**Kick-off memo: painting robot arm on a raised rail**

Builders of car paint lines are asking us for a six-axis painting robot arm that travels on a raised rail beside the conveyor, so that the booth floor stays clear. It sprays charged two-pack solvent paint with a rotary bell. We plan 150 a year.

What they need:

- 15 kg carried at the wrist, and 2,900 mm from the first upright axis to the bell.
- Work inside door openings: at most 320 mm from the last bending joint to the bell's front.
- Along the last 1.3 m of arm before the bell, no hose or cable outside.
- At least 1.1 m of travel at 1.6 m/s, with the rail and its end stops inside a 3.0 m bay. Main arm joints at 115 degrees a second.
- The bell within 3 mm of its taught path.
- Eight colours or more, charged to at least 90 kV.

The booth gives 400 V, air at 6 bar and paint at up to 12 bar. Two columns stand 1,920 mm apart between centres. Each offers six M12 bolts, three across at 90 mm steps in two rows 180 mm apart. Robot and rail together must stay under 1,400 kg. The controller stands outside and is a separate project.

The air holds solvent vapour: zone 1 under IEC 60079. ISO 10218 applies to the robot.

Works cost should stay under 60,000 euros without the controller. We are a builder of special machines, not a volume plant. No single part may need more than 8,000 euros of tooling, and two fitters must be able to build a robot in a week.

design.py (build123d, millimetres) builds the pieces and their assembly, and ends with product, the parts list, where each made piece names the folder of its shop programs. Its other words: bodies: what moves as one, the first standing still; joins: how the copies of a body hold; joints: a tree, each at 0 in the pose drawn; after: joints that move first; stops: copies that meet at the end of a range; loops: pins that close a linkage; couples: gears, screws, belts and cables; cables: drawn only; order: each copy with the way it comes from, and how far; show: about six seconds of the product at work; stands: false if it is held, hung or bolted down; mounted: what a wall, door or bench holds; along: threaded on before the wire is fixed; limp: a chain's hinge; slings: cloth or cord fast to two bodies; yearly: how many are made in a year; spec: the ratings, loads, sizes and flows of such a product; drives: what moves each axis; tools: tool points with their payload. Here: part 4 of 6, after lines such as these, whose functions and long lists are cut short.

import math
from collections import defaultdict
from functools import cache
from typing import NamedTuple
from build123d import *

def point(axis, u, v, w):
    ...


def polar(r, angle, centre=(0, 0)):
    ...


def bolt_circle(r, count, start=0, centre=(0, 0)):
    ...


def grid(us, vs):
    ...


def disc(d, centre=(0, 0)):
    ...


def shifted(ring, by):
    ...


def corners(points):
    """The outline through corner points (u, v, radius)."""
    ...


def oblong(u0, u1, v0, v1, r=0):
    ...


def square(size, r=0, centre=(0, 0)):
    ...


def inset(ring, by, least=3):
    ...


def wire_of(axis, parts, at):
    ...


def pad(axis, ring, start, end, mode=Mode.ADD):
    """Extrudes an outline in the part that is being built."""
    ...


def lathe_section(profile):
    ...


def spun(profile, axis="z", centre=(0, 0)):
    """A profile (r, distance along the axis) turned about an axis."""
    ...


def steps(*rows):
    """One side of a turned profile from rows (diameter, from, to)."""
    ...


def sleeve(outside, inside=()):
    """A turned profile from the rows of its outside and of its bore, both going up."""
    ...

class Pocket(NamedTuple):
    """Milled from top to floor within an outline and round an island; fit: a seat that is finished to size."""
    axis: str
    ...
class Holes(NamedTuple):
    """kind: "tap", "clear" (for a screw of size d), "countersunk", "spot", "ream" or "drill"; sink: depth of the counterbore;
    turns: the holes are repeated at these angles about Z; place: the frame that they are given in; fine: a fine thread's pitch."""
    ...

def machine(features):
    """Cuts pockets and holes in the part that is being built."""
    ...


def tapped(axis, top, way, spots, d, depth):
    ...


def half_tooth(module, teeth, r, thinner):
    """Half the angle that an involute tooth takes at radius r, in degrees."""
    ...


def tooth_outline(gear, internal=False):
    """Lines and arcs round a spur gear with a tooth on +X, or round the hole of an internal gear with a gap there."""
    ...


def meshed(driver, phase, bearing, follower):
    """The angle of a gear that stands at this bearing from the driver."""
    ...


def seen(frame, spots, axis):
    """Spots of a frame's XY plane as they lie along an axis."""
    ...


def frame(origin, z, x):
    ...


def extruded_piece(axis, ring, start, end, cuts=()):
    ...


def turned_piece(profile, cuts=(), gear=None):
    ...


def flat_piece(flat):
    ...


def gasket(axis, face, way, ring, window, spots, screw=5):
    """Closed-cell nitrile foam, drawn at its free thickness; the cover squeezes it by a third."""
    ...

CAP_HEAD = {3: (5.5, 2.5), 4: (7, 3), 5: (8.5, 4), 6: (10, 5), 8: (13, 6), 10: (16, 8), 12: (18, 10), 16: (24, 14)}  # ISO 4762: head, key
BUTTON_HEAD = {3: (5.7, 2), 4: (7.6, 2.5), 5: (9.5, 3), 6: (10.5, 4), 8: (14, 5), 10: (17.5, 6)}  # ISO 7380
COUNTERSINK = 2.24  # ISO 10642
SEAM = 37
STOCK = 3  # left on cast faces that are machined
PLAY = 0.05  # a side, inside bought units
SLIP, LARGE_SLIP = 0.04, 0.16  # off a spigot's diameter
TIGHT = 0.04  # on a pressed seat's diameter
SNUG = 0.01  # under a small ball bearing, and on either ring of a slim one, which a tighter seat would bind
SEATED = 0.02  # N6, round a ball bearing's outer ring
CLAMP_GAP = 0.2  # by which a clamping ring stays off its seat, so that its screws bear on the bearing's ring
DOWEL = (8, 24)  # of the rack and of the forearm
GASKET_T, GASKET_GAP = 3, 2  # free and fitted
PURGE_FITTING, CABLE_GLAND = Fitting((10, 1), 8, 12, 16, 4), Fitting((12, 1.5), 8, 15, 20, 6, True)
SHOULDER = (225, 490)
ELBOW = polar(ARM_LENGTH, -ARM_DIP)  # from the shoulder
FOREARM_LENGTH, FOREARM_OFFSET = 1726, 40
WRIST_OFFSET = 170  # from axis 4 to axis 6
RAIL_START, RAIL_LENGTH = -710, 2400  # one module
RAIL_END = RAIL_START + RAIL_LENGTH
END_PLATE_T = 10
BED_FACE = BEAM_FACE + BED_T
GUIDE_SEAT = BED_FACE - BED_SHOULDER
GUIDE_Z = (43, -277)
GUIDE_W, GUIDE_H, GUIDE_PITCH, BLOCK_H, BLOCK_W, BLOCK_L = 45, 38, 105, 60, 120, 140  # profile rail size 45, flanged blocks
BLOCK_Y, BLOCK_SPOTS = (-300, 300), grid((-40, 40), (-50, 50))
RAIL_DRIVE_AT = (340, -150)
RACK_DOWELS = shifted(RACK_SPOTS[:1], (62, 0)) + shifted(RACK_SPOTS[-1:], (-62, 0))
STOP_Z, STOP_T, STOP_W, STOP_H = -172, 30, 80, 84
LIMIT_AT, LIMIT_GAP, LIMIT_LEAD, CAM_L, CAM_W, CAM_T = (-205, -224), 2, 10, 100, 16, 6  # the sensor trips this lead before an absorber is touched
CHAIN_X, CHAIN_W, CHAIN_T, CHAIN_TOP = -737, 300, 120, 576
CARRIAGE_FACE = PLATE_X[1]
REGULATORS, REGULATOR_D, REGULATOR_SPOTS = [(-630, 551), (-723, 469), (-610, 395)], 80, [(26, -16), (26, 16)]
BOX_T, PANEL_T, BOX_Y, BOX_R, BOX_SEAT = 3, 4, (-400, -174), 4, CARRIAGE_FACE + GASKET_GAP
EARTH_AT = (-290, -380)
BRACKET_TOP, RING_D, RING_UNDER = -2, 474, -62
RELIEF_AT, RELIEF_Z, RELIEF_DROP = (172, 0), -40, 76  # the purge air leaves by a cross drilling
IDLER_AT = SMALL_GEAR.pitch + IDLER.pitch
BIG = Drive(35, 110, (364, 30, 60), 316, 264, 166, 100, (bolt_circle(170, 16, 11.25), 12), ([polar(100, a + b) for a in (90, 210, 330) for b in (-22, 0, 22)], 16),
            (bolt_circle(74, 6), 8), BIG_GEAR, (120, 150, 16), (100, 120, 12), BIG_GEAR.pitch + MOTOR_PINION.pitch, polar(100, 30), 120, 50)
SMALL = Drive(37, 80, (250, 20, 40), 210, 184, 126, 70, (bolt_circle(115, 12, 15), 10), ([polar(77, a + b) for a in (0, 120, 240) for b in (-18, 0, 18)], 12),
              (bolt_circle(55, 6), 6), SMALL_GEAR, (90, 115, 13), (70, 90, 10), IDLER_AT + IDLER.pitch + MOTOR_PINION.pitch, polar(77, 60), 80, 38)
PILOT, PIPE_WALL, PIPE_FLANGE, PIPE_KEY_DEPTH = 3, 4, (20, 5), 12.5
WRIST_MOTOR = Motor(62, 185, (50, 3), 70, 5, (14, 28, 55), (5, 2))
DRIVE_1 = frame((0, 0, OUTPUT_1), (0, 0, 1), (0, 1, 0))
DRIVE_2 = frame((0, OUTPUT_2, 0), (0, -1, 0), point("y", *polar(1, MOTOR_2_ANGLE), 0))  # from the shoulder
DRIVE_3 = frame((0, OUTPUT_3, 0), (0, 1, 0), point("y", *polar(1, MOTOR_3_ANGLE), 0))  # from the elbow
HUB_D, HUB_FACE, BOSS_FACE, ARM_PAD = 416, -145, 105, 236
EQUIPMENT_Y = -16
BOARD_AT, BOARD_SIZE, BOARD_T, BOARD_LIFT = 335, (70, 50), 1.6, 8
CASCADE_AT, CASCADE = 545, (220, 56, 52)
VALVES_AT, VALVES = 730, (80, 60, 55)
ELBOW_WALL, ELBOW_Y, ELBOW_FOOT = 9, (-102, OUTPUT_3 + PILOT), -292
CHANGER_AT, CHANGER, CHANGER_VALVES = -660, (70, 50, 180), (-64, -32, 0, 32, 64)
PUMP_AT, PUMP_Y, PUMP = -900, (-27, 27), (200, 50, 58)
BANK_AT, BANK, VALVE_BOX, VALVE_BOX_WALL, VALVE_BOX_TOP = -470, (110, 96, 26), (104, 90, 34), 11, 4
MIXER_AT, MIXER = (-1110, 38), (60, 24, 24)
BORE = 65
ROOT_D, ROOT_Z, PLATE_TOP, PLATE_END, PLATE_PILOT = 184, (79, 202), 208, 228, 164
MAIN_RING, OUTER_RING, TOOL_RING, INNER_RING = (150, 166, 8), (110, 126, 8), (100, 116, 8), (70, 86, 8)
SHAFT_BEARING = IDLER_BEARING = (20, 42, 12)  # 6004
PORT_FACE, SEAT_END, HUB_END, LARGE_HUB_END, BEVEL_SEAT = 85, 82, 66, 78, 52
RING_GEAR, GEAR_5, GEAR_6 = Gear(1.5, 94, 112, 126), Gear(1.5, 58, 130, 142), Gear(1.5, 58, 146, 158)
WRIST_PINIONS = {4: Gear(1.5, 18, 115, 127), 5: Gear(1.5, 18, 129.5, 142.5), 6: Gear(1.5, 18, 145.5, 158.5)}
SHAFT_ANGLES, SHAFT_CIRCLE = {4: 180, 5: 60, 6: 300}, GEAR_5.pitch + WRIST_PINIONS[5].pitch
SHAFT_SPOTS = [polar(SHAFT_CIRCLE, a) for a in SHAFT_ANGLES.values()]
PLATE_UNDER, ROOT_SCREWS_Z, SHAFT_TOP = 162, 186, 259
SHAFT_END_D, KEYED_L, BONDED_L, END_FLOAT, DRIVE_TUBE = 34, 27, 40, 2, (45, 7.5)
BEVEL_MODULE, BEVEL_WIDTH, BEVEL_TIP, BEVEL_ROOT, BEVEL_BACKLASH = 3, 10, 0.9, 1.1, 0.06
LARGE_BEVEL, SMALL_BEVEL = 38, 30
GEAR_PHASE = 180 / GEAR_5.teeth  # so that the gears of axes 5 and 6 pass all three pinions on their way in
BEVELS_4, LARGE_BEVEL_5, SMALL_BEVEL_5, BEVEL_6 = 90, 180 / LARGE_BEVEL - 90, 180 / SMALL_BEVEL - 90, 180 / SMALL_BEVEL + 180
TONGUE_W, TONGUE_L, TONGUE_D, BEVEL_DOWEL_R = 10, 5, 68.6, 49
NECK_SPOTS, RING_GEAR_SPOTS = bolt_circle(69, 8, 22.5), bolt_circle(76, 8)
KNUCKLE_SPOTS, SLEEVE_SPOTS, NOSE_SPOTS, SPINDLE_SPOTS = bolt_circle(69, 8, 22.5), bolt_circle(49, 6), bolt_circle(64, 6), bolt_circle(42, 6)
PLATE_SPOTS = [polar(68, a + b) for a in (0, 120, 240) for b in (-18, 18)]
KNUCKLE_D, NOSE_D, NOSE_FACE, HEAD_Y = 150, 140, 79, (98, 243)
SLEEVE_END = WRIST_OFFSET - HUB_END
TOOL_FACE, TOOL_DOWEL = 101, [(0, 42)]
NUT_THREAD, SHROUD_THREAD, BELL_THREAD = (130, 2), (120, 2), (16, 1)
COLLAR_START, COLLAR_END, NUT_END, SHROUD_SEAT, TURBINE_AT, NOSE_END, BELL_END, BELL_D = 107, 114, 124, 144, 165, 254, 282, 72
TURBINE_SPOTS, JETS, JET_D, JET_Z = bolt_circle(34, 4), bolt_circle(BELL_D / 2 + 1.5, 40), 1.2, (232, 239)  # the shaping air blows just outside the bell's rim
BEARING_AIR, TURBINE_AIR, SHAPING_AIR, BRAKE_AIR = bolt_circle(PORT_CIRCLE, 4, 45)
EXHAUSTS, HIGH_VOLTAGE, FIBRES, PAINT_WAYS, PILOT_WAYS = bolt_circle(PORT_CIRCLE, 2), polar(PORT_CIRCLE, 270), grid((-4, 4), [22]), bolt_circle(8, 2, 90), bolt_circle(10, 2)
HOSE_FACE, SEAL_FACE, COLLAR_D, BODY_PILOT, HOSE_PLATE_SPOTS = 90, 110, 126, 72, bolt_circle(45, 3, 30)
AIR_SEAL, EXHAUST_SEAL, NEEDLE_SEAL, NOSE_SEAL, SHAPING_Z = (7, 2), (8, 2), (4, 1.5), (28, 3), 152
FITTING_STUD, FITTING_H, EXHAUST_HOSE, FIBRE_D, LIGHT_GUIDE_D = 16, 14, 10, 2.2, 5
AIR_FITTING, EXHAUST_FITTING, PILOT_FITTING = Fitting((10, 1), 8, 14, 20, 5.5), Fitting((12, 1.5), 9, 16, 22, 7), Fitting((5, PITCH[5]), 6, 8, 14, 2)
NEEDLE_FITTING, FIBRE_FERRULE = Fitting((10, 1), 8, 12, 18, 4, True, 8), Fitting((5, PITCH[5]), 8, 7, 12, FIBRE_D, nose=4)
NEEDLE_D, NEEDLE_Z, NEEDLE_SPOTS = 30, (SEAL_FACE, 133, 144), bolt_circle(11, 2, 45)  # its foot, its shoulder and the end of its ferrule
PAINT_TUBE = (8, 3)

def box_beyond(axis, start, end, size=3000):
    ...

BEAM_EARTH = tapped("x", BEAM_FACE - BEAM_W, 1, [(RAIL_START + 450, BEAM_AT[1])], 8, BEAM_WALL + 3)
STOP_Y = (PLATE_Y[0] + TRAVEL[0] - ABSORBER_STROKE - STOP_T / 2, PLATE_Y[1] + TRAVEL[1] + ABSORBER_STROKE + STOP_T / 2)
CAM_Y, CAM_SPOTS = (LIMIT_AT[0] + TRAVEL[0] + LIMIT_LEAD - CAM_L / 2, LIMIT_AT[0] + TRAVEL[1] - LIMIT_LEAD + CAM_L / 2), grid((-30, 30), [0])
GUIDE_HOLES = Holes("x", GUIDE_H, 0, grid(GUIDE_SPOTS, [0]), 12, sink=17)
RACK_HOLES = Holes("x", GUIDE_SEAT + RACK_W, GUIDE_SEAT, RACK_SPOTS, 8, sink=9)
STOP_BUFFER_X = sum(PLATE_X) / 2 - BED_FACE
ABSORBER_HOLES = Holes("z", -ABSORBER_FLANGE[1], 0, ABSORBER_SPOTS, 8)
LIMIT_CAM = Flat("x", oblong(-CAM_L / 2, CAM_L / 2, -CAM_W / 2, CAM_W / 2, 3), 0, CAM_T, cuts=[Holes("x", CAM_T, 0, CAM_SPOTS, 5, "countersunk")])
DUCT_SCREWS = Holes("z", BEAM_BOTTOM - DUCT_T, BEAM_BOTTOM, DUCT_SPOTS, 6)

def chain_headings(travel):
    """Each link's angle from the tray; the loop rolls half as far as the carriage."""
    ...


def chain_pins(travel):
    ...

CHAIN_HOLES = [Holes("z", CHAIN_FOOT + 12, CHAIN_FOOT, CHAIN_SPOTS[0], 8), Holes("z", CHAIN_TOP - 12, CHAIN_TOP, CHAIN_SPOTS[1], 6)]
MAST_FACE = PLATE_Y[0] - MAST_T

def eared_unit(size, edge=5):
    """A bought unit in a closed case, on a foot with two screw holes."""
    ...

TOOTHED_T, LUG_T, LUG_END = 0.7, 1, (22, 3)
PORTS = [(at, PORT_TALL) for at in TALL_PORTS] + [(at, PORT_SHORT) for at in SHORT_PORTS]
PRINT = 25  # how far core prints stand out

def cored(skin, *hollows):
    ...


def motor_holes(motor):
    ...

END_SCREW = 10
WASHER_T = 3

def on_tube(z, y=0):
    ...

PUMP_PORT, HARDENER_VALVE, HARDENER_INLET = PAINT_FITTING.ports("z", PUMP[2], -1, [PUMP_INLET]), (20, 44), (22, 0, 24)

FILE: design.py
def make_hardener_valve():
    """In the inlet of pump 2: its spring shuts the hardener off at rest and for the flush, and its check valve keeps solvent out of the hardener's hose."""
    (d, height), (reach, *at) = HARDENER_VALVE, HARDENER_INLET
    with BuildPart() as valve:
        revolve(lathe_section(sleeve([(PUMP_PORT.d, -FITTING_STUD, 0), (d, 0, height - 8), (8, height - 8, height)])), Axis.Z)
        pad("x", disc(11.5, at), 0, reach)
    return valve.part


# The bank's coils, bus node and terminals stand in a sealed box that is purged like the housings; only air leaves its base.
VALVE_BOX_Z = (BANK[2] + GASKET_GAP, BANK[2] + GASKET_GAP + VALVE_BOX[2])
VALVE_BOX_PLAN = oblong(-VALVE_BOX[0] / 2, VALVE_BOX[0] / 2, -VALVE_BOX[1] / 2, VALVE_BOX[1] / 2)
VALVE_ROOM = Pocket("z", VALVE_BOX_Z[0], VALVE_BOX_Z[1] - VALVE_BOX_TOP, corners([(u, v, 11) for u, v, r in inset(VALVE_BOX_PLAN, VALVE_BOX_WALL)]))
VALVE_BOX_SCREWS = Holes("z", *VALVE_BOX_Z[::-1], [corner[:2] for corner in inset(VALVE_BOX_PLAN, 7)], 4)
VALVE_BOX_GLAND, VALVE_BOX_PORTS = (size.ports("y", VALVE_BOX[1] / 2, -1, grid(xs, [sum(VALVE_BOX_Z) / 2]), VALVE_BOX_WALL + 4) for size, xs in ((CABLE_GLAND, [0]), (PURGE_FITTING, (24, -24))))
VALVE_BOX_GASKET = gasket("z", BANK[2], 1, VALVE_BOX_PLAN, VALVE_ROOM.ring, VALVE_BOX_SCREWS.spots, 4)
BANK_THREADS = tapped("z", BANK[2], -1, VALVE_BOX_SCREWS.spots, 4, 11)


def make_valve_bank():
    with BuildPart() as bank:
        add(eared_unit(BANK))
        for at in grid(range(-32, 33, 8), (-18, 4)):  # its eighteen pilot valves
            pad("z", shifted(oblong(-3.5, 3.5, -10, 10), at), BANK[2], 2 * BANK[2])
        machine([BANK_THREADS])
    return bank.part


def make_valve_box():
    return extruded_piece("z", VALVE_BOX_PLAN, *VALVE_BOX_Z, [VALVE_ROOM, VALVE_BOX_SCREWS, VALVE_BOX_GLAND, VALVE_BOX_PORTS])


def make_valve_box_gasket():
    return flat_piece(VALVE_BOX_GASKET)


# ================================================================ Wrist
BEARING_END, MAIN_END, PLATE_RIM = SEAT_END + OUTER_RING[2], PORT_FACE + MAIN_RING[2], ROOT_Z[1]
ROOT_BORE, ROOT_FACE, MAIN_SHOULDER, SHIM_T = MAIN_RING[1] + 1, PORT_FACE + 2, MAIN_RING[1] - 6, 0.5
WRIST_ROOT = sleeve([(ROOT_D, ROOT_FACE, PLATE_RIM)], [(MAIN_RING[1] - SNUG, ROOT_FACE, MAIN_END), (MAIN_SHOULDER, MAIN_END, MAIN_END + 4), (ROOT_BORE, MAIN_END + 4, PLATE_RIM)])
ROOT_RING = [(ROOT_D / 2, ROOT_Z[0], 1.2), (ROOT_D / 2, ROOT_FACE - CLAMP_GAP), *steps((MAIN_SHOULDER, ROOT_Z[0], PORT_FACE), (MAIN_RING[1], PORT_FACE, ROOT_FACE - CLAMP_GAP))[::-1]]
ROOT_RING_SCREWS = Holes("z", ROOT_Z[0], ROOT_FACE, bolt_circle(87, 12, 15), 3, sink=3.2)
ROOT_SCREWS = Holes("x", ROOT_D / 2, ROOT_BORE / 2, [(0, ROOT_SCREWS_Z)], 5, "countersunk", turns=tuple(range(30, 360, 60)))


def zero_mark(face, spot):
    """A dimple on the back; the two at a joint stand in line at its zero."""
    return Holes("x", -face, 0.5 - face, [spot], 3, "drill")


NIPPLE_STUD, ROOT_NIPPLE = 6, tapped("y", ROOT_D / 2, -1, [(0, GEAR_5.end)], 6, 11)
ROOT_CUTS = [ROOT_SCREWS, ROOT_NIPPLE, tapped("z", ROOT_FACE, 1, ROOT_RING_SCREWS.spots, 3, 9), zero_mark(ROOT_D / 2, (0, ROOT_FACE + 4))]


def make_grease_nipple():
    with BuildPart() as nipple:
        pad("z", corners(bolt_circle(7 / math.sqrt(3), 6)), 0, 3)
        pad("z", disc(6), 0, -NIPPLE_STUD)
        pad("z", disc(2), 3, -NIPPLE_STUD, Mode.SUBTRACT)
    return nipple.part


def make_wrist_root():
    return turned_piece(WRIST_ROOT, ROOT_CUTS)


def make_root_ring():
    return turned_piece(ROOT_RING, [ROOT_RING_SCREWS])


PINION_PLATE = sleeve([(ROOT_BORE - LARGE_SLIP, PLATE_UNDER, PLATE_RIM), (ROOT_D, PLATE_RIM, PLATE_TOP), (PLATE_PILOT - LARGE_SLIP, PLATE_TOP, PLATE_END)], [(BORE + 1, PLATE_UNDER, PLATE_END)])
SHAFT_SEATS = (PLATE_UNDER, PLATE_END - SHAFT_BEARING[2])
PLATE_SCREWS = Holes("z", PLATE_UNDER, PLATE_END, PLATE_SPOTS, 6, sink=8)
PINION_PLATE_CUTS = [*(cut for at in SHAFT_SPOTS for cut in (
    Pocket("z", PLATE_UNDER, PLATE_UNDER + SHAFT_BEARING[2], disc(SHAFT_BEARING[1] - SEATED, at), fit=True), Pocket("z", PLATE_END, SHAFT_SEATS[1], disc(SHAFT_BEARING[1] - SEATED, at), fit=True),
    Pocket("z", PLATE_UNDER + SHAFT_BEARING[2], SHAFT_SEATS[1] + 0.5, disc(SHAFT_BEARING[1] - 5, at)))), PLATE_SCREWS,
    Holes("x", ROOT_BORE / 2, ROOT_BORE / 2 - 9, ROOT_SCREWS.spots, 5, "tap", turns=ROOT_SCREWS.turns)]


def make_pinion_plate():
    return turned_piece(PINION_PLATE, PINION_PLATE_CUTS)


KEY_LENGTH, KEY_AT, SEAT_HALF = 20, SHAFT_TOP - KEYED_L / 2, (WRIST_MOTOR.key[0] - 0.02) / 2  # DIN 6885 seat, P9
KEY_SEAT = Pocket("x", WRIST_MOTOR.shaft[0] / 2, WRIST_MOTOR.shaft[0] / 2 - 3,
                  oblong(-SEAT_HALF, SEAT_HALF, KEY_AT - KEY_LENGTH / 2, KEY_AT + KEY_LENGTH / 2, SEAT_HALF - 0.001))


def wrist_pinion_profile(axis):
    gear, clip, neck = WRIST_PINIONS[axis], PLATE_END + 1.3, SHAFT_TOP - KEYED_L
    return sleeve([(2 * gear.tip, gear.start, gear.end), (23.5, gear.end, PLATE_UNDER), (SHAFT_BEARING[0] + SNUG, PLATE_UNDER, PLATE_END), (19, PLATE_END, clip),
                   (SHAFT_BEARING[0], clip, neck), (WRIST_MOTOR.shaft[0] - SLIP / 2, neck, SHAFT_TOP - 0.5)])


def wrist_pinion(axis):
    return turned_piece(wrist_pinion_profile(axis), [KEY_SEAT], WRIST_PINIONS[axis])


def make_long_pinion():
    return wrist_pinion(4)


def make_middle_pinion():
    return wrist_pinion(5)


def make_short_pinion():
    return wrist_pinion(6)


def make_parallel_key():
    with BuildPart() as key:
        with BuildSketch():
            SlotOverall(KEY_LENGTH, WRIST_MOTOR.key[0])
        extrude(amount=WRIST_MOTOR.key[0])
        chamfer(key.faces().sort_by(Axis.Z)[0].edges() + key.faces().sort_by(Axis.Z)[-1].edges(), 0.3)
    return key.part


RING_GEAR_D, NECK_RIM = MAIN_RING[0] + 10, RING_GEAR.start + 4  # the rim centres the ring gear
# Its screws clamp two bearings against the knuckle: the inner ring of axis 4 and, through a shim that is peeled to suit, the outer ring round the gear tubes.
WRIST_NECK = sleeve([(MAIN_RING[0] + SNUG, PORT_FACE + CLAMP_GAP, MAIN_END), (MAIN_RING[0] + 6, MAIN_END, MAIN_END + 5), (RING_GEAR_D + 5, MAIN_END + 5, NECK_RIM)],
                    [(OUTER_RING[1], PORT_FACE + CLAMP_GAP, BEARING_END + SHIM_T), (OUTER_RING[1] - 6, BEARING_END + SHIM_T, RING_GEAR.start), (RING_GEAR_D + SEATED, RING_GEAR.start, NECK_RIM)])
NECK_SCREWS = Holes("z", RING_GEAR.start, PORT_FACE, NECK_SPOTS, 5, sink=6)
NECK_CUTS = [NECK_SCREWS, tapped("z", RING_GEAR.start, -1, RING_GEAR_SPOTS, 3, 8)]
RING_GEAR_BLANK = sleeve([(RING_GEAR_D, RING_GEAR.start, RING_GEAR.end)], [(2 * RING_GEAR.pitch - 1.7 * RING_GEAR.module - 0.2, RING_GEAR.start, RING_GEAR.end)])
RING_GEAR_SCREWS = Holes("z", RING_GEAR.end, RING_GEAR.start, RING_GEAR_SPOTS, 3)


def make_wrist_neck():
    return turned_piece(WRIST_NECK, NECK_CUTS)


def make_peel_shim():
    return turned_piece(sleeve([(OUTER_RING[1] - 0.2, 0, SHIM_T)], [(OUTER_RING[1] - 6, 0, SHIM_T)]))


def make_ring_gear():
    with BuildPart() as ring:
        revolve(lathe_section(RING_GEAR_BLANK), Axis.Z)
        extrude(Face(wire_of("z", tooth_outline(RING_GEAR, internal=True), RING_GEAR.start)), amount=RING_GEAR.end - RING_GEAR.start, dir=(0, 0, 1), mode=Mode.SUBTRACT)
        machine([RING_GEAR_SCREWS])
    return ring.part


def tongue(angle, seat=BEVEL_SEAT, way=-1):
    """A tube's end is milled back to its seat, but for the tongue that drives the bevel gear."""
    half = TONGUE_W / 2 - 0.05
    return Pocket("z", seat + way * TONGUE_L, seat, disc(110), seen(Rot(0, 0, angle), oblong(BORE / 2 - 4, BORE / 2 + 6, -half, half, 1), "z"))


def bevel_dowel(angle):
    return Holes("z", HUB_END, HUB_END + 6, [polar(BEVEL_DOWEL_R, angle)], 6, "ream")


OUTER_SEAT, INNER_SEAT, INNER_BORE, INNER_END = OUTER_RING[0] + SNUG, INNER_RING[0] + SNUG, INNER_RING[1] - SNUG, HUB_END + INNER_RING[2]
TONGUE_END, FAR_SEAT = BEVEL_SEAT - TONGUE_L, WRIST_OFFSET - BEVEL_SEAT
TONGUE = (TONGUE_D, TONGUE_END, BEVEL_SEAT)
OUTER_GEAR_TUBE = sleeve([(OUTER_SEAT, HUB_END, BEARING_END), (OUTER_RING[0] + 6, BEARING_END, BEARING_END + 4), (82, BEARING_END + 4, GEAR_5.start), (2 * GEAR_5.tip, GEAR_5.start, GEAR_5.end)],
                         [(INNER_BORE, HUB_END, SEAT_END), (80, SEAT_END, BEARING_END - 3), (75, BEARING_END - 3, GEAR_5.end)])
INNER_GEAR_TUBE = sleeve([TONGUE, (INNER_SEAT, BEVEL_SEAT, SEAT_END), (74, SEAT_END, GEAR_6.start), (2 * GEAR_6.tip, GEAR_6.start, GEAR_6.end)], [(BORE, TONGUE_END, GEAR_6.end)])
OUTER_TUBE_CUTS, INNER_TUBE_CUTS = [bevel_dowel(BEVELS_4 - GEAR_PHASE)], [tongue(BEVELS_4 - GEAR_PHASE)]
FAR_BEARING = SLEEVE_END - INNER_RING[2]
SLEEVE_TOP, FAR_FLOOR = SLEEVE_END - 0.1, FAR_BEARING - 0.3  # short of the head, so that its screws clamp the axis 5 bearing against the collar
BEND_SLEEVE = sleeve([(OUTER_SEAT, HUB_END, LARGE_HUB_END), (OUTER_RING[0] + 7, LARGE_HUB_END, SEAT_END), (OUTER_SEAT, SEAT_END, BEARING_END), (OUTER_RING[0] - LARGE_SLIP, BEARING_END, SLEEVE_TOP)],
                     [(INNER_BORE, HUB_END, INNER_END), (80, INNER_END, FAR_FLOOR), (INNER_BORE, FAR_FLOOR, SLEEVE_TOP)])
SLEEVE_CUTS = [tapped("z", SLEEVE_TOP, -1, SLEEVE_SPOTS, 5, 10), bevel_dowel(LARGE_BEVEL_5)]
BEVEL_SPACER = sleeve([(OUTER_RING[0] + 7, LARGE_HUB_END, SEAT_END)], [(OUTER_RING[0] + 0.1, LARGE_HUB_END, SEAT_END)])
CROSS_TUBE = sleeve([TONGUE, (INNER_SEAT, BEVEL_SEAT, INNER_END), (73, INNER_END, FAR_BEARING), (INNER_SEAT, FAR_BEARING, FAR_SEAT), (TONGUE_D, FAR_SEAT, FAR_SEAT + TONGUE_L)],
                    [(BORE, TONGUE_END, FAR_SEAT + TONGUE_L)])
CROSS_TUBE_CUTS = [tongue(SMALL_BEVEL_5), tongue(0, FAR_SEAT, 1)]
TOOL_BEARING, SPINDLE_END = NOSE_FACE - PILOT, 88
TOOL_CLAMP, SPINDLE_TOP = TOOL_BEARING + TOOL_RING[2], SPINDLE_END - CLAMP_GAP
TOOL_SPINDLE = sleeve([TONGUE, (INNER_SEAT, BEVEL_SEAT, HUB_END), (TOOL_RING[0] + 7, HUB_END, TOOL_BEARING), (TOOL_RING[0], TOOL_BEARING, TOOL_CLAMP),
                       (TOOL_RING[0] - LARGE_SLIP, TOOL_CLAMP, SPINDLE_TOP)], [(BORE, TONGUE_END, SPINDLE_TOP)])
SPINDLE_CUTS = [tongue(BEVEL_6), tapped("z", SPINDLE_TOP, -1, SPINDLE_SPOTS, 5, 10)]


def make_outer_gear_tube():
    return turned_piece(OUTER_GEAR_TUBE, OUTER_TUBE_CUTS, GEAR_5)


def make_inner_gear_tube():
    return turned_piece(INNER_GEAR_TUBE, INNER_TUBE_CUTS, GEAR_6)


def make_bend_sleeve():
    return turned_piece(BEND_SLEEVE, SLEEVE_CUTS)


def make_bevel_spacer():
    return turned_piece(BEVEL_SPACER)


def make_cross_tube():
    return turned_piece(CROSS_TUBE, CROSS_TUBE_CUTS)


def make_tool_spindle():
    return turned_piece(TOOL_SPINDLE, SPINDLE_CUTS)


def cone_distance(teeth):
    return BEVEL_MODULE * teeth / math.sqrt(2)


def on_cone(teeth, distance, across, height):
    """A point of a mitre gear, apex at the origin: height over the pitch cone and width as at the large end, drawn in to this cone distance."""
    k = distance / cone_distance(teeth)
    return Vector((distance + k * height) / math.sqrt(2), k * across, (distance - k * height) / math.sqrt(2))


def bevel_flank(teeth):
    """Three points (across, height) of a gap's flank at the large end, from the root up."""
    virtual = teeth * math.sqrt(2)
    pitch, points = BEVEL_MODULE * virtual / 2, []
    for height in (-BEVEL_ROOT, 0, BEVEL_TIP + 0.2):
        r = pitch + height * BEVEL_MODULE
        up, across = polar(r, 180 / virtual - half_tooth(BEVEL_MODULE, virtual, r, BEVEL_BACKLASH))
        points.append((across, up - pitch))
    return points


def bevel_span(teeth):
    return cone_distance(teeth) - BEVEL_WIDTH - 2, cone_distance(teeth) + (9 if teeth == LARGE_BEVEL else 3.5)


def bevel_face(teeth, bore, outside):
    """The toothed end of a blank: inner cone and tip cone."""
    toe = on_cone(teeth, cone_distance(teeth) - BEVEL_WIDTH, 0, BEVEL_TIP * BEVEL_MODULE)
    return [(bore / 2, toe.Z + toe.X - bore / 2), (toe.X, toe.Z, 0.3), (outside / 2, toe.Z * outside / 2 / toe.X)]


LARGE_HUB_BORE, SMALL_HUB_BORE = OUTER_SEAT - TIGHT, INNER_SEAT - TIGHT
LARGE_BEVEL_BLANK = [*bevel_face(LARGE_BEVEL, 82, 117), (58.5, LARGE_HUB_END), (LARGE_HUB_BORE / 2, LARGE_HUB_END), (LARGE_HUB_BORE / 2, HUB_END), (41, HUB_END)]
SMALL_BEVEL_BLANK = [*bevel_face(SMALL_BEVEL, BORE, 93), (46.5, 45.5), (42, 50), (38.5, 50), (38.5, HUB_END), (SMALL_HUB_BORE / 2, HUB_END), (SMALL_HUB_BORE / 2, BEVEL_SEAT), (BORE / 2, BEVEL_SEAT)]


DOWEL_SOCKET = Holes("z", HUB_END, HUB_END - 6.5, [(BEVEL_DOWEL_R, 0)], 6.1, "drill")
TONGUE_SLOT = Pocket("z", BEVEL_SEAT, 38, oblong(0, TONGUE_D / 2 + 0.2, -TONGUE_W / 2, TONGUE_W / 2))


def bevel_gear(teeth, blank, driven_by):
    """A gap lies on +X."""
    sections = []
    for distance in bevel_span(teeth):
        right, left = ([on_cone(teeth, distance, side * t, h) for t, h in bevel_flank(teeth)] for side in (1, -1))
        sections.append(Wire([Edge.make_three_point_arc(*right), Edge.make_line(right[2], left[2]), Edge.make_three_point_arc(*left[::-1]), Edge.make_line(left[0], right[0])]))
    gap = Solid.make_loft(sections, ruled=True)
    with BuildPart() as gear:
        add(spun(blank).rotate(Axis.Z, 180 / teeth - SEAM))
        with PolarLocations(0, teeth):
            add(gap, mode=Mode.SUBTRACT)
        machine([driven_by])
    return gear.part


def make_large_bevel():
    return bevel_gear(LARGE_BEVEL, LARGE_BEVEL_BLANK, DOWEL_SOCKET)


def make_small_bevel():
    return bevel_gear(SMALL_BEVEL, SMALL_BEVEL_BLANK, TONGUE_SLOT)


def knuckle_skin():
    end = PORT_FACE + STOCK + PRINT
    with BuildPart() as skin:
        add(Solid.make_sphere(53, Plane(origin=(0, 0, 0), z_dir=(0, 1, 1), x_dir=(0, 1, -1))))
        add(spun([(0, 5), (48, 5, 0), (48, 20, -20), (66, 44, -10), (67, 60, -3), (88, 62, -9), (88, end, 0), (0, end + 4)]))
        add(spun([(0, 5), (47, 5, 0), (47, 24, -10), (KNUCKLE_D / 2, 46, -14), (KNUCKLE_D / 2, end, 0), (0, end + 4)], "y"))
    return skin.part


def knuckle_core():
    with BuildPart() as core:
        add(Solid.make_sphere(38, Plane(origin=(0, 0, 0), z_dir=(0, 1, 1), x_dir=(0, 1, -1))))
        for axis, less in (("z", 0), ("y", 1)):
            add(spun([(0, 5), (35 - less, 5, 0), (35 - less, 37), (45.5 - less, 37, 0), (45.5 - less, 49), (57 - less, 49, 0), (57 - less, PORT_FACE + STOCK + 2, 0), (0, PORT_FACE + STOCK + 2)], axis))
        pad("x", oblong(22, 42, 22, 42), -18, 18)
    return core.part


def knuckle_open():
    return [box_beyond(axis, PORT_FACE + STOCK, 300) for axis in "zy"]


def knuckle_port(axis, screws):
    return [Pocket(axis, PORT_FACE + STOCK, PORT_FACE, disc(240)), Pocket(axis, PORT_FACE, 46, disc(OUTER_RING[1] - 6)), Pocket(axis, 46, 34, disc(97)),
            Pocket(axis, PORT_FACE, SEAT_END, disc(OUTER_RING[1]), fit=True), tapped(axis, PORT_FACE, -1, *screws)]


KNUCKLE_NIPPLE = tapped("x", -KNUCKLE_D / 2, 1, [(64, 0)], 6, 18)
KNUCKLE_CUTS = [*knuckle_port("z", (NECK_SPOTS, 5, 11)), Pocket("z", PORT_FACE, ROOT_Z[0] - 1, disc(220), disc(MAIN_RING[0] + 6)), *knuckle_port("y", (KNUCKLE_SPOTS, 4, 10)),
                KNUCKLE_NIPPLE, zero_mark(88, (0, ROOT_Z[0] - 5))]


def knuckle_casting():
    return cored(knuckle_skin(), *knuckle_open(), knuckle_core())


def make_wrist_knuckle():
    with BuildPart() as knuckle:
        add(knuckle_casting())
        machine(KNUCKLE_CUTS)
    return knuckle.part

def head_skin():
    start, end, nose = BEARING_END - STOCK - PRINT, HEAD_Y[1] + STOCK + PRINT, NOSE_FACE + STOCK + PRINT
    with BuildPart() as skin:
        add(spun([(0, start - 4), (KNUCKLE_D / 2, start), (KNUCKLE_D / 2, end), (0, end + 4)], "y"))
        add(spun([(0, 0), (NOSE_D / 2, 0, 0), (NOSE_D / 2, nose), (0, nose + 4)], "x", (WRIST_OFFSET, 0)))
    return skin.part


HEAD_WALL = SLEEVE_END + 11


def head_core():
    with BuildPart() as core:
        add(spun(sleeve([(76, BEARING_END - STOCK - 2, HEAD_WALL), (118, HEAD_WALL, HEAD_Y[1] + STOCK + 2)]), "y"))
        pad("x", disc(104, (WRIST_OFFSET, 0)), 0, NOSE_FACE + STOCK + 2)
    return core.part


def head_open():
    return [box_beyond("y", BEARING_END - STOCK, 0), box_beyond("y", HEAD_Y[1] + STOCK, 400), box_beyond("x", NOSE_FACE + STOCK, 300)]


def head_casting():
    return cored(head_skin(), *head_open(), head_core())


LID_PILOT, HEAD_LID_T, HEAD_LID_SPOTS = 124, 7, bolt_circle(68.5, 6, 30)
SLEEVE_SCREWS = Holes("y", HEAD_WALL - 3, SLEEVE_END, SLEEVE_SPOTS, 5)
HEAD_CUTS = [Pocket("y", BEARING_END - STOCK, BEARING_END, disc(180)), Pocket("y", BEARING_END, HEAD_Y[0], disc(190), disc(117)),
             Pocket("y", BEARING_END, SLEEVE_END, disc(OUTER_RING[0]), fit=True), Pocket("y", SLEEVE_END, HEAD_WALL + 1, disc(82)), Holes("y", SLEEVE_END, HEAD_WALL, SLEEVE_SPOTS, 5),
             Pocket("y", HEAD_Y[1] + STOCK, HEAD_Y[1], disc(180)), Pocket("y", HEAD_Y[1], HEAD_Y[1] - 4, disc(LID_PILOT), fit=True),
             Holes("y", HEAD_WALL + 1, HEAD_WALL - 3, SLEEVE_SPOTS, 12, "spot"), tapped("y", HEAD_Y[1], -1, HEAD_LID_SPOTS, 4, 10),
             Pocket("x", NOSE_FACE + STOCK, NOSE_FACE, disc(170, (WRIST_OFFSET, 0))), Pocket("x", NOSE_FACE, HUB_END - 3, disc(TOOL_RING[1] - 6, (WRIST_OFFSET, 0))),
             Pocket("x", NOSE_FACE, TOOL_BEARING, disc(TOOL_RING[1], (WRIST_OFFSET, 0)), fit=True), tapped("x", NOSE_FACE, -1, shifted(NOSE_SPOTS, (WRIST_OFFSET, 0)), 4, 11),
             zero_mark(KNUCKLE_D / 2, (HEAD_Y[0] + 4, 0))]


def make_wrist_head():
    with BuildPart() as head:
        add(head_casting())
        machine(HEAD_CUTS)
    return head.part


KNUCKLE_RING = sleeve([(KNUCKLE_D, PORT_FACE + CLAMP_GAP, HEAD_Y[0] - 1)], [(OUTER_RING[1], PORT_FACE + CLAMP_GAP, BEARING_END), (OUTER_RING[1] - 6, BEARING_END, HEAD_Y[0] - 1)])
KNUCKLE_RING_SCREWS = Holes("z", HEAD_Y[0] - 1, PORT_FACE, KNUCKLE_SPOTS, 4, sink=4.5)
KNUCKLE_RING_CUTS = [KNUCKLE_RING_SCREWS, zero_mark(KNUCKLE_D / 2, (0, HEAD_Y[0] - 5))]
NOSE_RING = sleeve([(NOSE_D, NOSE_FACE + CLAMP_GAP, 90)], [(TOOL_RING[1], NOSE_FACE + CLAMP_GAP, TOOL_CLAMP), (TOOL_RING[1] - 6, TOOL_CLAMP, 90)])
NOSE_RING_SCREWS = Holes("z", 90, NOSE_FACE, NOSE_SPOTS, 4, sink=4.5)
HEAD_LID = [(0, -PILOT), ((LID_PILOT - LARGE_SLIP) / 2, -PILOT), ((LID_PILOT - LARGE_SLIP) / 2, 0), (KNUCKLE_D / 2, 0), (KNUCKLE_D / 2, HEAD_LID_T, 1), (0, HEAD_LID_T)]
HEAD_LID_SCREWS, LID_NIPPLE = Holes("z", HEAD_LID_T, 0, HEAD_LID_SPOTS, 4, "countersunk"), tapped("z", HEAD_LID_T, -1, [(42, 0)], 6, 13)
# the tool face: a ring round the bore, with a dowel and an M130 x 2 thread for the union nut
TOOL_FLANGE = sleeve([(TOOL_RING[0] + 7, TOOL_CLAMP, 92), (NUT_THREAD[0], 92, TOOL_FACE)], [(TOOL_RING[0], TOOL_CLAMP, SPINDLE_END), (BORE, SPINDLE_END, TOOL_FACE)])
TOOL_FLANGE_SCREWS = Holes("z", TOOL_FACE, SPINDLE_END, SPINDLE_SPOTS, 5, sink=5.5)
TOOL_FLANGE_CUTS = [TOOL_FLANGE_SCREWS, Holes("z", TOOL_FACE, TOOL_FACE - 8, TOOL_DOWEL, 6, "ream"), tapped("z", TOOL_FACE, -1, HOSE_PLATE_SPOTS, 4, 12)]


def make_knuckle_ring():
    return turned_piece(KNUCKLE_RING, KNUCKLE_RING_CUTS)


def make_nose_ring():
    return turned_piece(NOSE_RING, [NOSE_RING_SCREWS])


def make_head_lid():
    return turned_piece(HEAD_LID, [HEAD_LID_SCREWS, LID_NIPPLE])


def make_tool_flange():
    return turned_piece(TOOL_FLANGE, TOOL_FLANGE_CUTS)


# ================================================================ Atomizer
UNION_NUT = sleeve([(NOSE_D, 91, NUT_END)], [(NUT_THREAD[0], 91, 103), (NUT_THREAD[0] + 1, 103, COLLAR_END), (SHROUD_THREAD[0] + 1, COLLAR_END, NUT_END)])
NUT_CUTS = [Holes("x", NOSE_D / 2, NOSE_D / 2 - 4, [(0, 119)], 6, "drill", turns=(45, 135, 225, 315))]  # for a hook spanner
# Every line ends in the hose plate, which stays on the wrist; with the union nut undone the atomizer draws off over the paint tube.
# The plate is bare metal: it joins the high-voltage contact, the needle with its tube, the fittings and the wrist, which the forearm insulates from earth.
HOSE_PLATE = sleeve([(BORE - 0.1, HOSE_FACE, TOOL_FACE), (COLLAR_D, TOOL_FACE, COLLAR_START), (BODY_PILOT - 0.1, COLLAR_START, SEAL_FACE)])
# The main needle is screwed to its front, and is fed through it.
AIR_PORTS, EXHAUST_PORTS = AIR_FITTING.ports("z", HOSE_FACE, 1, [BEARING_AIR, TURBINE_AIR, BRAKE_AIR, SHAPING_AIR]), EXHAUST_FITTING.ports("z", HOSE_FACE, 1, EXHAUSTS)
PAINT_PORTS, PILOT_PORTS, FIBRE_PORTS = (size.ports("z", HOSE_FACE, 1, spots) for size, spots in ((NEEDLE_FITTING, PAINT_WAYS), (PILOT_FITTING, PILOT_WAYS), (FIBRE_FERRULE, FIBRES)))
PLATE_FITTINGS = [("Needle fitting", NEEDLE_FITTING, PAINT_PORTS), ("Pilot fitting", PILOT_FITTING, PILOT_PORTS), ("Fibre ferrule", FIBRE_FERRULE, FIBRE_PORTS),
                  ("Air fitting", AIR_FITTING, AIR_PORTS), ("Exhaust fitting", EXHAUST_FITTING, EXHAUST_PORTS)]
CONTACT_SEAT, HOSE_PLATE_SCREWS = tapped("z", HOSE_FACE, 1, [HIGH_VOLTAGE], 8, FITTING_STUD + 3), Holes("z", COLLAR_START, TOOL_FACE, HOSE_PLATE_SPOTS, 4, "countersunk")
HOSE_PLATE_CUTS = [*(Holes("z", HOSE_FACE, SEAL_FACE, ports.spots, size.nose or size.bore, "ream" if size.nose else "drill") for name, size, ports in PLATE_FITTINGS),
                   *(ports for name, size, ports in PLATE_FITTINGS), CONTACT_SEAT, tapped("z", SEAL_FACE, -1, NEEDLE_SPOTS, 3, 8),
                   HOSE_PLATE_SCREWS, Holes("z", COLLAR_START, TOOL_FACE, TOOL_DOWEL, 6.1, "drill")]
ATOMIZER_BODY = sleeve([(COLLAR_D, COLLAR_START, COLLAR_END), (116, COLLAR_END, 126), (SHROUD_THREAD[0], 126, SHROUD_SEAT), (94, SHROUD_SEAT, TURBINE_AT)])
SEAL_DEPTH = 0.75 * AIR_SEAL[1]
BODY_SEATS = [Pocket("z", COLLAR_START, SEAL_FACE, disc(BODY_PILOT)), Pocket("z", SEAL_FACE, NEEDLE_Z[2] + 0.5, disc(NEEDLE_D + 0.4)),
              *(Holes("z", SEAL_FACE, SEAL_FACE + SEAL_DEPTH, ports.spots, bore + 2 * cord, "spot") for ports, (bore, cord) in ((AIR_PORTS, AIR_SEAL), (EXHAUST_PORTS, EXHAUST_SEAL)))]
BODY_CUTS = [Holes("z", TURBINE_AT, SEAL_FACE, [BEARING_AIR, TURBINE_AIR, BRAKE_AIR], 6, "drill"), Holes("z", TURBINE_AT, SEAL_FACE, EXHAUSTS, EXHAUST_FITTING.bore, "drill"),
             Holes("z", SEAL_FACE, TURBINE_AT, FIBRES, LIGHT_GUIDE_D, "drill"),
             Holes("z", TURBINE_AT, SEAL_FACE, [(0, 0), HIGH_VOLTAGE], PAINT_TUBE[0] + 0.2, "drill"),
             # the shaping air turns out into the shroud
             Holes("z", SEAL_FACE, SHAPING_Z + 2, [SHAPING_AIR], 6, "drill"), Holes("x", 47, 20, [(0, SHAPING_Z)], 6, "drill", turns=(math.degrees(math.atan2(*SHAPING_AIR[::-1])),)),
             Holes("z", COLLAR_START, COLLAR_START + 7, TOOL_DOWEL, 6.1, "drill"), tapped("z", TURBINE_AT, -1, TURBINE_SPOTS, 4, 14)]
NOSE_SEAT, NOSE_BORE = NOSE_END - 6, NOSE_SEAL[0]
SHROUD = [(SHROUD_THREAD[0] / 2, NUT_END + 0.5), (67, NUT_END + 0.5), (67, 213, -87), (40, JET_Z[1]), (35, JET_Z[1]), (35, 243.5), (24, NOSE_END), (NOSE_BORE / 2, NOSE_END),
          (NOSE_BORE / 2, NOSE_SEAT), (24, NOSE_SEAT), (24, JET_Z[0]), (39.5, JET_Z[0]), (56, 195), (56, SHROUD_SEAT),
          (SHROUD_THREAD[0] / 2 + 0.5, SHROUD_SEAT), (SHROUD_THREAD[0] / 2 + 0.5, SHROUD_SEAT - 5), (SHROUD_THREAD[0] / 2, SHROUD_SEAT - 5)]
SHROUD_CUTS = [Holes("z", *JET_Z[::-1], JETS, JET_D, "drill")]
TURBINE_SHOULDER = NOSE_SEAT - 0.8 * NOSE_SEAL[1]  # an O-ring between the two leaves the shaping air only the jets
SHAFT_NOSE = NOSE_END + 4
# The thread draws the bell into a 1:3 taper, which centres it; a 24 mm spanner holds the shaft by its flats.
TAPER_D, TAPER_START, SHAFT_HEAD, SHAFT_FLATS = (17, 20), SHAFT_NOSE - 9, (26, NOSE_END - 1.5), 24
FLANGE_THREADED, NUT_THREADED, BODY_THREADED = (92, TOOL_FACE), (91, 103), (126, SHROUD_SEAT)
SHROUD_THREADED, BELL_THREADED, SHAFT_THREADED = (NUT_END + 0.5, SHROUD_SEAT - 5), (TAPER_START - 15, TAPER_START - 3), (TAPER_START - 1, TAPER_START - 17)
# The paint strikes the distributor, is flung to the wall of the room behind it, and runs through its holes onto the bell.
PAINT_ROOM, DISTRIBUTOR_D, DISTRIBUTOR_Z = SHAFT_NOSE + 2, 18, (SHAFT_NOSE + 4, SHAFT_NOSE + 7)
BELL = [(5, BELL_THREADED[0]), (BELL_THREAD[0] / 2, BELL_THREADED[0]), (BELL_THREAD[0] / 2, BELL_THREADED[1]), (7.2, BELL_THREADED[1]), (7.2, TAPER_START),
        (TAPER_D[0] / 2, TAPER_START), (TAPER_D[1] / 2, SHAFT_NOSE), (TAPER_D[1] / 2, SHAFT_NOSE + 1), (15, SHAFT_NOSE + 1),
        (BELL_D / 2, BELL_END - 1), (BELL_D / 2, BELL_END, 0), (BELL_D / 2 - 1, BELL_END), (12, DISTRIBUTOR_Z[1]),
        *steps((14, PAINT_ROOM, DISTRIBUTOR_Z[0]), (DISTRIBUTOR_D, *DISTRIBUTOR_Z))[::-1], (5, PAINT_ROOM)]
DISTRIBUTOR = sleeve([(DISTRIBUTOR_D + 0.06, *DISTRIBUTOR_Z)])
DISTRIBUTOR_HOLES = Holes("z", *DISTRIBUTOR_Z[::-1], bolt_circle(6.2, 8), 1.5, "drill")
TURBINE_SCREWS = Holes("z", TURBINE_AT + 8, TURBINE_AT, TURBINE_SPOTS, 4)
PAINT_TUBE_Z = (NEEDLE_Z[2] - 16, PAINT_ROOM)
NEEDLE_SCREWS, NEEDLE_SEAL_DEPTH = Holes("z", NEEDLE_Z[1], SEAL_FACE, NEEDLE_SPOTS, 3), 0.8 * NEEDLE_SEAL[1]


def make_union_nut():
    return turned_piece(UNION_NUT, NUT_CUTS)


def make_atomizer_body():
    return turned_piece(ATOMIZER_BODY, BODY_SEATS + BODY_CUTS)


def make_hose_plate():
    return turned_piece(HOSE_PLATE, HOSE_PLATE_CUTS)


def make_charging_contact():
    """The cable's socket, and a sprung pin that the turbine presses in by 2 mm."""
    reach = TURBINE_AT - HOSE_FACE
    with BuildPart() as contact:
        revolve(lathe_section(sleeve([(4, -reach, 6 - reach), (6, 6 - reach, -FITTING_STUD), (8, -FITTING_STUD, 0), (11.5, 0, FITTING_H)])), Axis.Z)
        pad("z", corners(bolt_circle(12 / math.sqrt(3), 6)), 0, 5)
    return contact.part


def make_shroud():
    return turned_piece(SHROUD, SHROUD_CUTS)


def make_bell():
    return turned_piece(BELL)  # it is balanced with its distributor to 0.05 g mm; what that takes off is not drawn


def make_distributor():
    return turned_piece(DISTRIBUTOR, [DISTRIBUTOR_HOLES])


def make_paint_tube():
    with BuildPart() as tube:
        pad("z", disc(PAINT_TUBE[0]), *PAINT_TUBE_Z)
        pad("z", disc(PAINT_TUBE[1]), *PAINT_TUBE_Z, Mode.SUBTRACT)
    return tube.part


def make_main_needle():
    """The valve that starts and stops the spray, with the dump valve before its seat; the ferrule in its outlet is swaged on the paint tube."""
    (foot, shoulder, end), bore, cross = NEEDLE_Z, PAINT_TUBE[1], SEAL_FACE + 10
    return turned_piece(sleeve([(NEEDLE_D, foot, shoulder), (14, shoulder, end)]), [
        Holes("z", foot, foot + NEEDLE_SEAL_DEPTH, PAINT_WAYS + PILOT_WAYS, NEEDLE_SEAL[0] + 2 * NEEDLE_SEAL[1], "spot"), NEEDLE_SCREWS,
        Holes("z", foot, cross + 2, PAINT_WAYS + PILOT_WAYS, bore, "drill"), Holes("y", PAINT_WAYS[0][1], 0, [(0, cross)], bore - 0.5, "spot"),  # drawn open
        Holes("z", end, cross - 2, [(0, 0)], bore, "drill"), Holes("z", end, PAINT_TUBE_Z[0], [(0, 0)], PAINT_TUBE[0], "spot")])


def make_light_guide():
    """It comes off with the atomizer, and butts on a fibre in the hose plate and on a window of the turbine; one takes the light in, the other brings it back."""
    return turned_piece(sleeve([(LIGHT_GUIDE_D + 0.1, SEAL_FACE, TURBINE_AT)]))


def turbine_rows(play, start, end):
    return [(22 + 2 * play, start, TURBINE_AT + 11 - play), (48 + 2 * play, TURBINE_AT + 11 - play, TURBINE_AT + 17 + play), (22 + 2 * play, TURBINE_AT + 17 + play, end)]


def make_air_turbine():
    end = NOSE_END - 2
    outside = [(80, TURBINE_AT, TURBINE_AT + 8), (58, TURBINE_AT + 8, TURBINE_AT + 40), (36, TURBINE_AT + 40, TURBINE_SHOULDER), (NOSE_BORE - 0.2, TURBINE_SHOULDER, end)]
    ports = [Holes("z", TURBINE_AT, TURBINE_AT + 11, spots, d, "drill") for spots, d in (([BEARING_AIR, TURBINE_AIR, BRAKE_AIR], 5), (EXHAUSTS, EXHAUST_FITTING.bore), (FIBRES, 2.5))]
    return turned_piece(sleeve(outside, turbine_rows(PLAY, TURBINE_AT, end)), [TURBINE_SCREWS, *ports])


def make_turbine_shaft():
    head, start = SHAFT_HEAD
    bore = steps((12, TURBINE_AT + 2, SHAFT_THREADED[1]), (BELL_THREAD[0], *SHAFT_THREADED[::-1]), (TAPER_D[0], SHAFT_THREADED[0], TAPER_START)) + [(TAPER_D[1] / 2, SHAFT_NOSE)]
    flats = Pocket("z", SHAFT_NOSE, NOSE_END, square(2 * head), oblong(-SHAFT_FLATS / 2, SHAFT_FLATS / 2, -head / 2 - 1, head / 2 + 1))
    return turned_piece(steps(*turbine_rows(0, TURBINE_AT + 2, start), (head, start, SHAFT_NOSE)) + bore[::-1], [flats])


# ================================================================ Standard parts
def socket_screw(d, length, head, key, top, sunk):
    with BuildPart() as screw:
        revolve(lathe_section([(0, -length), (d / 2, -length, 0.1 * d), *head, (0, top)]), Axis.Z)
        pad("z", corners(bolt_circle(key / math.sqrt(3), 6)), top, top - sunk, Mode.SUBTRACT)
    return screw.part


@cache
def cap_screw(d, length):
    head, key = CAP_HEAD[d]
    return socket_screw(d, length, [(d / 2, 0), (head / 2, 0, 0), (head / 2, d, 0.1 * d)], key, d, 0.55 * d)


@cache
def button_screw(d, length):
    head, key = BUTTON_HEAD[d]
    return socket_screw(d, length, [(d / 2, 0), (head / 2, 0, 0), (head / 2, 0.1 * d), (0.36 * head, 0.38 * d), (0.62 * key, 0.55 * d)], key, 0.55 * d, 0.35 * d)


@cache
def countersunk_screw(d, length):
    return socket_screw(d, length, [(d / 2, (1 - COUNTERSINK) * d / 2), (COUNTERSINK * d / 2, 0)], BUTTON_HEAD[d][1], 0, 0.4 * d)


def set_screw(d, length):
    return socket_screw(d, length, [(d / 2, 0, 0.1 * d)], d / 2, 0, 0.6 * d)


def dowel(d, length):
    return turned_piece(sleeve([(d, 0, length)]))


def o_ring(bore, cord):
    with BuildPart() as ring:
        Torus((bore + cord) / 2, cord / 2)
    return ring.part


# ================================================================ Where each copy lies, and the order of assembly
# Screws in the drives, the wrist and the guides are of class 12.9 and are set with thread locker.
JOINT_HEIGHT = FOREARM_LENGTH + KNUCKLE_D / 2 - SHOULDER[1] - ELBOW[1]  # over the lowest point, the wrist
ROBOT = Pos(0, 0, JOINT_HEIGHT)
AT_SHOULDER = ROBOT * Pos(point("y", *SHOULDER, 0))
AT_ELBOW = AT_SHOULDER * Pos(point("y", *ELBOW, 0))
AXIS_1, AXIS_2, AXIS_3 = ROBOT * DRIVE_1, AT_SHOULDER * DRIVE_2, AT_ELBOW * DRIVE_3
AXIS_4 = AT_ELBOW * Pos(FOREARM_OFFSET, 0, -FOREARM_LENGTH)
AXIS_5 = AXIS_4 * frame((0, 0, 0), (0, 1, 0), (1, 0, 0))
AXIS_6 = AXIS_4 * frame((0, WRIST_OFFSET, 0), (1, 0, 0), (0, 1, 0))
FLIP = Rot(180, 0, 0)
RAIL_DRIVE = ROBOT * frame((CARRIAGE_FACE, *RAIL_DRIVE_AT), (-1, 0, 0), (0, 0, -1))
MOTOR_1, MOTOR_2 = (axis * Pos(BIG.reach, 0, BIG.top) * FLIP for axis in (AXIS_1, AXIS_2))
CASE_1, CASE_2 = MOTOR_1 * Rot(0, 0, 180), MOTOR_2 * Rot(0, 0, -90)  # each turned so that its plugs point into the room under its cover
MOTOR_3, IDLER_AXIS = AXIS_3 * Pos(SMALL.reach, 0, SMALL.length), AXIS_3 * Pos(IDLER_AT, 0, 0)
SHAFTS = {k: AXIS_4 * Pos(*polar(SHAFT_CIRCLE, a)) * Rot(0, 0, meshed(GEAR_5, GEAR_PHASE, a, WRIST_PINIONS[k])) for k, a in SHAFT_ANGLES.items()}
AT_WRIST_MOTOR = Pos(0, 0, FOREARM_LENGTH + ELBOW_FOOT) * FLIP
WRIST_MOTORS = {k: AXIS_4 * Pos(*polar(SHAFT_CIRCLE, a)) * AT_WRIST_MOTOR for k, a in SHAFT_ANGLES.items()}
BOARD, CASCADE_PLACE, VALVES_PLACE = (AT_SHOULDER * Pos(x, EQUIPMENT_Y, ARM_PAD) for x in (BOARD_AT, CASCADE_AT, VALVES_AT))
MIXER_PLACE = AT_ELBOW * on_tube(*MIXER_AT)
CHANGER_PLACE, BANK_PLACE, PUMP_PLACES = AT_ELBOW * on_tube(CHANGER_AT), AT_ELBOW * on_tube(BANK_AT), [AT_ELBOW * on_tube(PUMP_AT, y) for y in PUMP_Y]
PORT_PLACES = [ROBOT * frame(point("y", *at, BOX_Y[0]), (0, -1, 0), (1, 0, 0)) for at, n in PORTS]
REGULATOR_PLACES = [ROBOT * frame(point("y", *at, MAST_FACE), (0, -1, 0), (1, 0, 0)) for at in REGULATORS]
RELIEF_PLACE = ROBOT * Pos(*RELIEF_AT, RING_UNDER) * FLIP
EARTH_PLACE = ROBOT * frame((CARRIAGE_FACE, *EARTH_AT), (1, 0, 0), (0, 0, 1))
CHAIN_PLACES = [ROBOT * Pos(CHAIN_X, *pin) * Rot(heading, 0, 0) for pin, heading in zip(chain_pins(0), chain_headings(0))]
UP, DOWN, FRONT, REAR, RIGHT, LEFT = [0, 0, 1], [0, 0, -1], [0, -1, 0], [0, 1, 0], [1, 0, 0], [-1, 0, 0]
PLACES, BODIES, JOINS = defaultdict(list), defaultdict(list), []


def xyz(vector):
    return [round(c, 4) + 0.0 for c in vector]


def along(place, sign=1):
    return xyz(place.z_axis.direction * sign)


def lifted(place, z):
    return place * Pos(0, 0, z)


def copies(name, body, places):
    names = []
    for place in places if isinstance(places, list) else [places]:
        PLACES[name].append(place)
        names.append(f"{name}-{len(PLACES[name])}")
    BODIES[body] += names
    return names


def last(name):
    return f"{name}-{len(PLACES[name])}"


def step(names, way=None, travel=0):
    return {"put": names, **({"from": way, "travel": travel} if way else {})}


def put(name, body, places, way=None, travel=0, **joins):
    """A step of the order; joins: how it is joined, and to the latest copy of which piece."""
    names = copies(name, body, places)
    JOINS.extend([copy, last(other), how] for copy in names for how, other in joins.items())
    return step(names, way, travel)


def group(name, steps_aside, way, travel):
    return [{"group": name, "steps": steps_aside}, step([f"@{name}"], way, travel)]


def screws(kind, length, holes, places, body):
    """One step for each way that the screws point."""
    by_way = defaultdict(list)
    for place in places if isinstance(places, list) else [places]:
        for mouth in holes.mouths():
            by_way[tuple(along(place * mouth))].append(lifted(place * mouth, -holes.sink))
    return [put(f"{kind} screw M{holes.d}x{length}", body, seats, list(way), length + holes.sink + 5) for way, seats in by_way.items()]


def screwed_in(name, body, holes, place, travel=25):
    """A fitting, plug or valve in each of these holes."""
    seats = [place * mouth for mouth in holes.mouths()]
    return put(name, body, seats, along(seats[0]), travel)


def bearing(size, place, inner, outer, way, travel):
    """inner, outer: the body that each ring turns with."""
    name = f"Bearing {size[0]}x{size[1]}"
    return step(copies(f"{name} inner ring", inner, place) + copies(f"{name} outer ring", outer, place), way, travel)


def seat(size, ring, piece):
    JOINS.append([last(f"Bearing {size[0]}x{size[1]} {ring} ring"), last(piece), "press"])


def rail_steps():
    guides = [ROBOT * Pos(GUIDE_SEAT, 0, z) for z in GUIDE_Z]
    stops = [ROBOT * Pos(BED_FACE, y, STOP_Z) * Rot(turn, 0, 0) for y, turn in zip(STOP_Y, (180, 0))]
    cams = [ROBOT * Pos(BED_FACE, y, LIMIT_AT[1]) for y in CAM_Y]
    yield put("Rail beam", "rail", ROBOT)
    yield put("End plate", "rail", ROBOT * Pos(0, RAIL_START - END_PLATE_T, 0), FRONT, 30, weld="Rail beam")
    yield put("End plate", "rail", ROBOT * Pos(0, RAIL_END, 0), REAR, 30, weld="Rail beam")
    yield put("Guide bed", "rail", ROBOT, RIGHT, 40, weld="Rail beam")
    yield put("Stop block", "rail", stops, RIGHT, 80, weld="Guide bed")
    yield put("Chain tray", "rail", ROBOT, UP, 40, weld="Rail beam")
    earth = ROBOT * BEAM_EARTH.mouths()[0]
    yield put("Toothed washer M8", "rail", earth, LEFT, 10)
    yield put("Button screw M8x12", "rail", lifted(earth, TOOTHED_T), LEFT, 20)
    yield put("Sensor duct", "rail", ROBOT, DOWN, 60)
    yield from screws("Button", 12, DUCT_SCREWS, ROBOT, "rail")
    yield put("Profile rail", "rail", guides, RIGHT, 60)
    yield from screws("Cap", 35, GUIDE_HOLES, guides, "rail")
    yield put("Rack", "rail", ROBOT, RIGHT, 80)
    yield from screws("Cap", 35, RACK_HOLES, ROBOT, "rail")
    yield put("Dowel 8x24", "rail", [ROBOT * frame((GUIDE_SEAT - DOWEL[1] / 2, *at), (1, 0, 0), (0, 1, 0)) for at in RACK_DOWELS], RIGHT, 50, press="Guide bed")
    yield put("Limit cam", "rail", cams, RIGHT, 20)
    yield from screws("Countersunk", 16, LIMIT_CAM.cuts[0], cams, "rail")
    for y in BLOCK_Y[::-1]:
        yield put("Guide block", "carriage", [place * Pos(0, y, 0) for place in guides], FRONT, y - RAIL_START + BLOCK_L)
    for place in (stop * frame((STOP_BUFFER_X, STOP_T / 2, 0), (0, -1, 0), (1, 0, 0)) for stop in stops):
        yield put("Shock absorber", "rail", place, along(place, -1), 100)
        yield from screws("Cap", 30, ABSORBER_HOLES, place, "rail")
    yield put("Fixed chain end", "rail", ROBOT, UP, 100)
    yield from screws("Cap", 25, CHAIN_HOLES[0], ROBOT, "rail")


def motor_steps(name, motor, place, case, body, rotor, pinion, start, washer):
    """A motor gets its pinion on the bench, then goes in with it."""
    end = lifted(place, motor.shaft[2])
    yield from group(rotor, [step(copies(name, body, case) + copies(f"{name} shaft", rotor, place)), put(pinion, rotor, lifted(place, start), along(place), 50),
                             put(washer, rotor, end, along(place), 20), put(f"Button screw M{END_SCREW}x20", rotor, lifted(end, WASHER_T), along(place), 30)], along(place, -1), 300)
    yield from screws("Cap", 3 * motor.screw if motor.screw > 8 else 20, motor_holes(motor), place, body)


def facing_rear(at, y):
    return ROBOT * frame(point("y", *at, y), (0, 1, 0), (1, 0, 0))
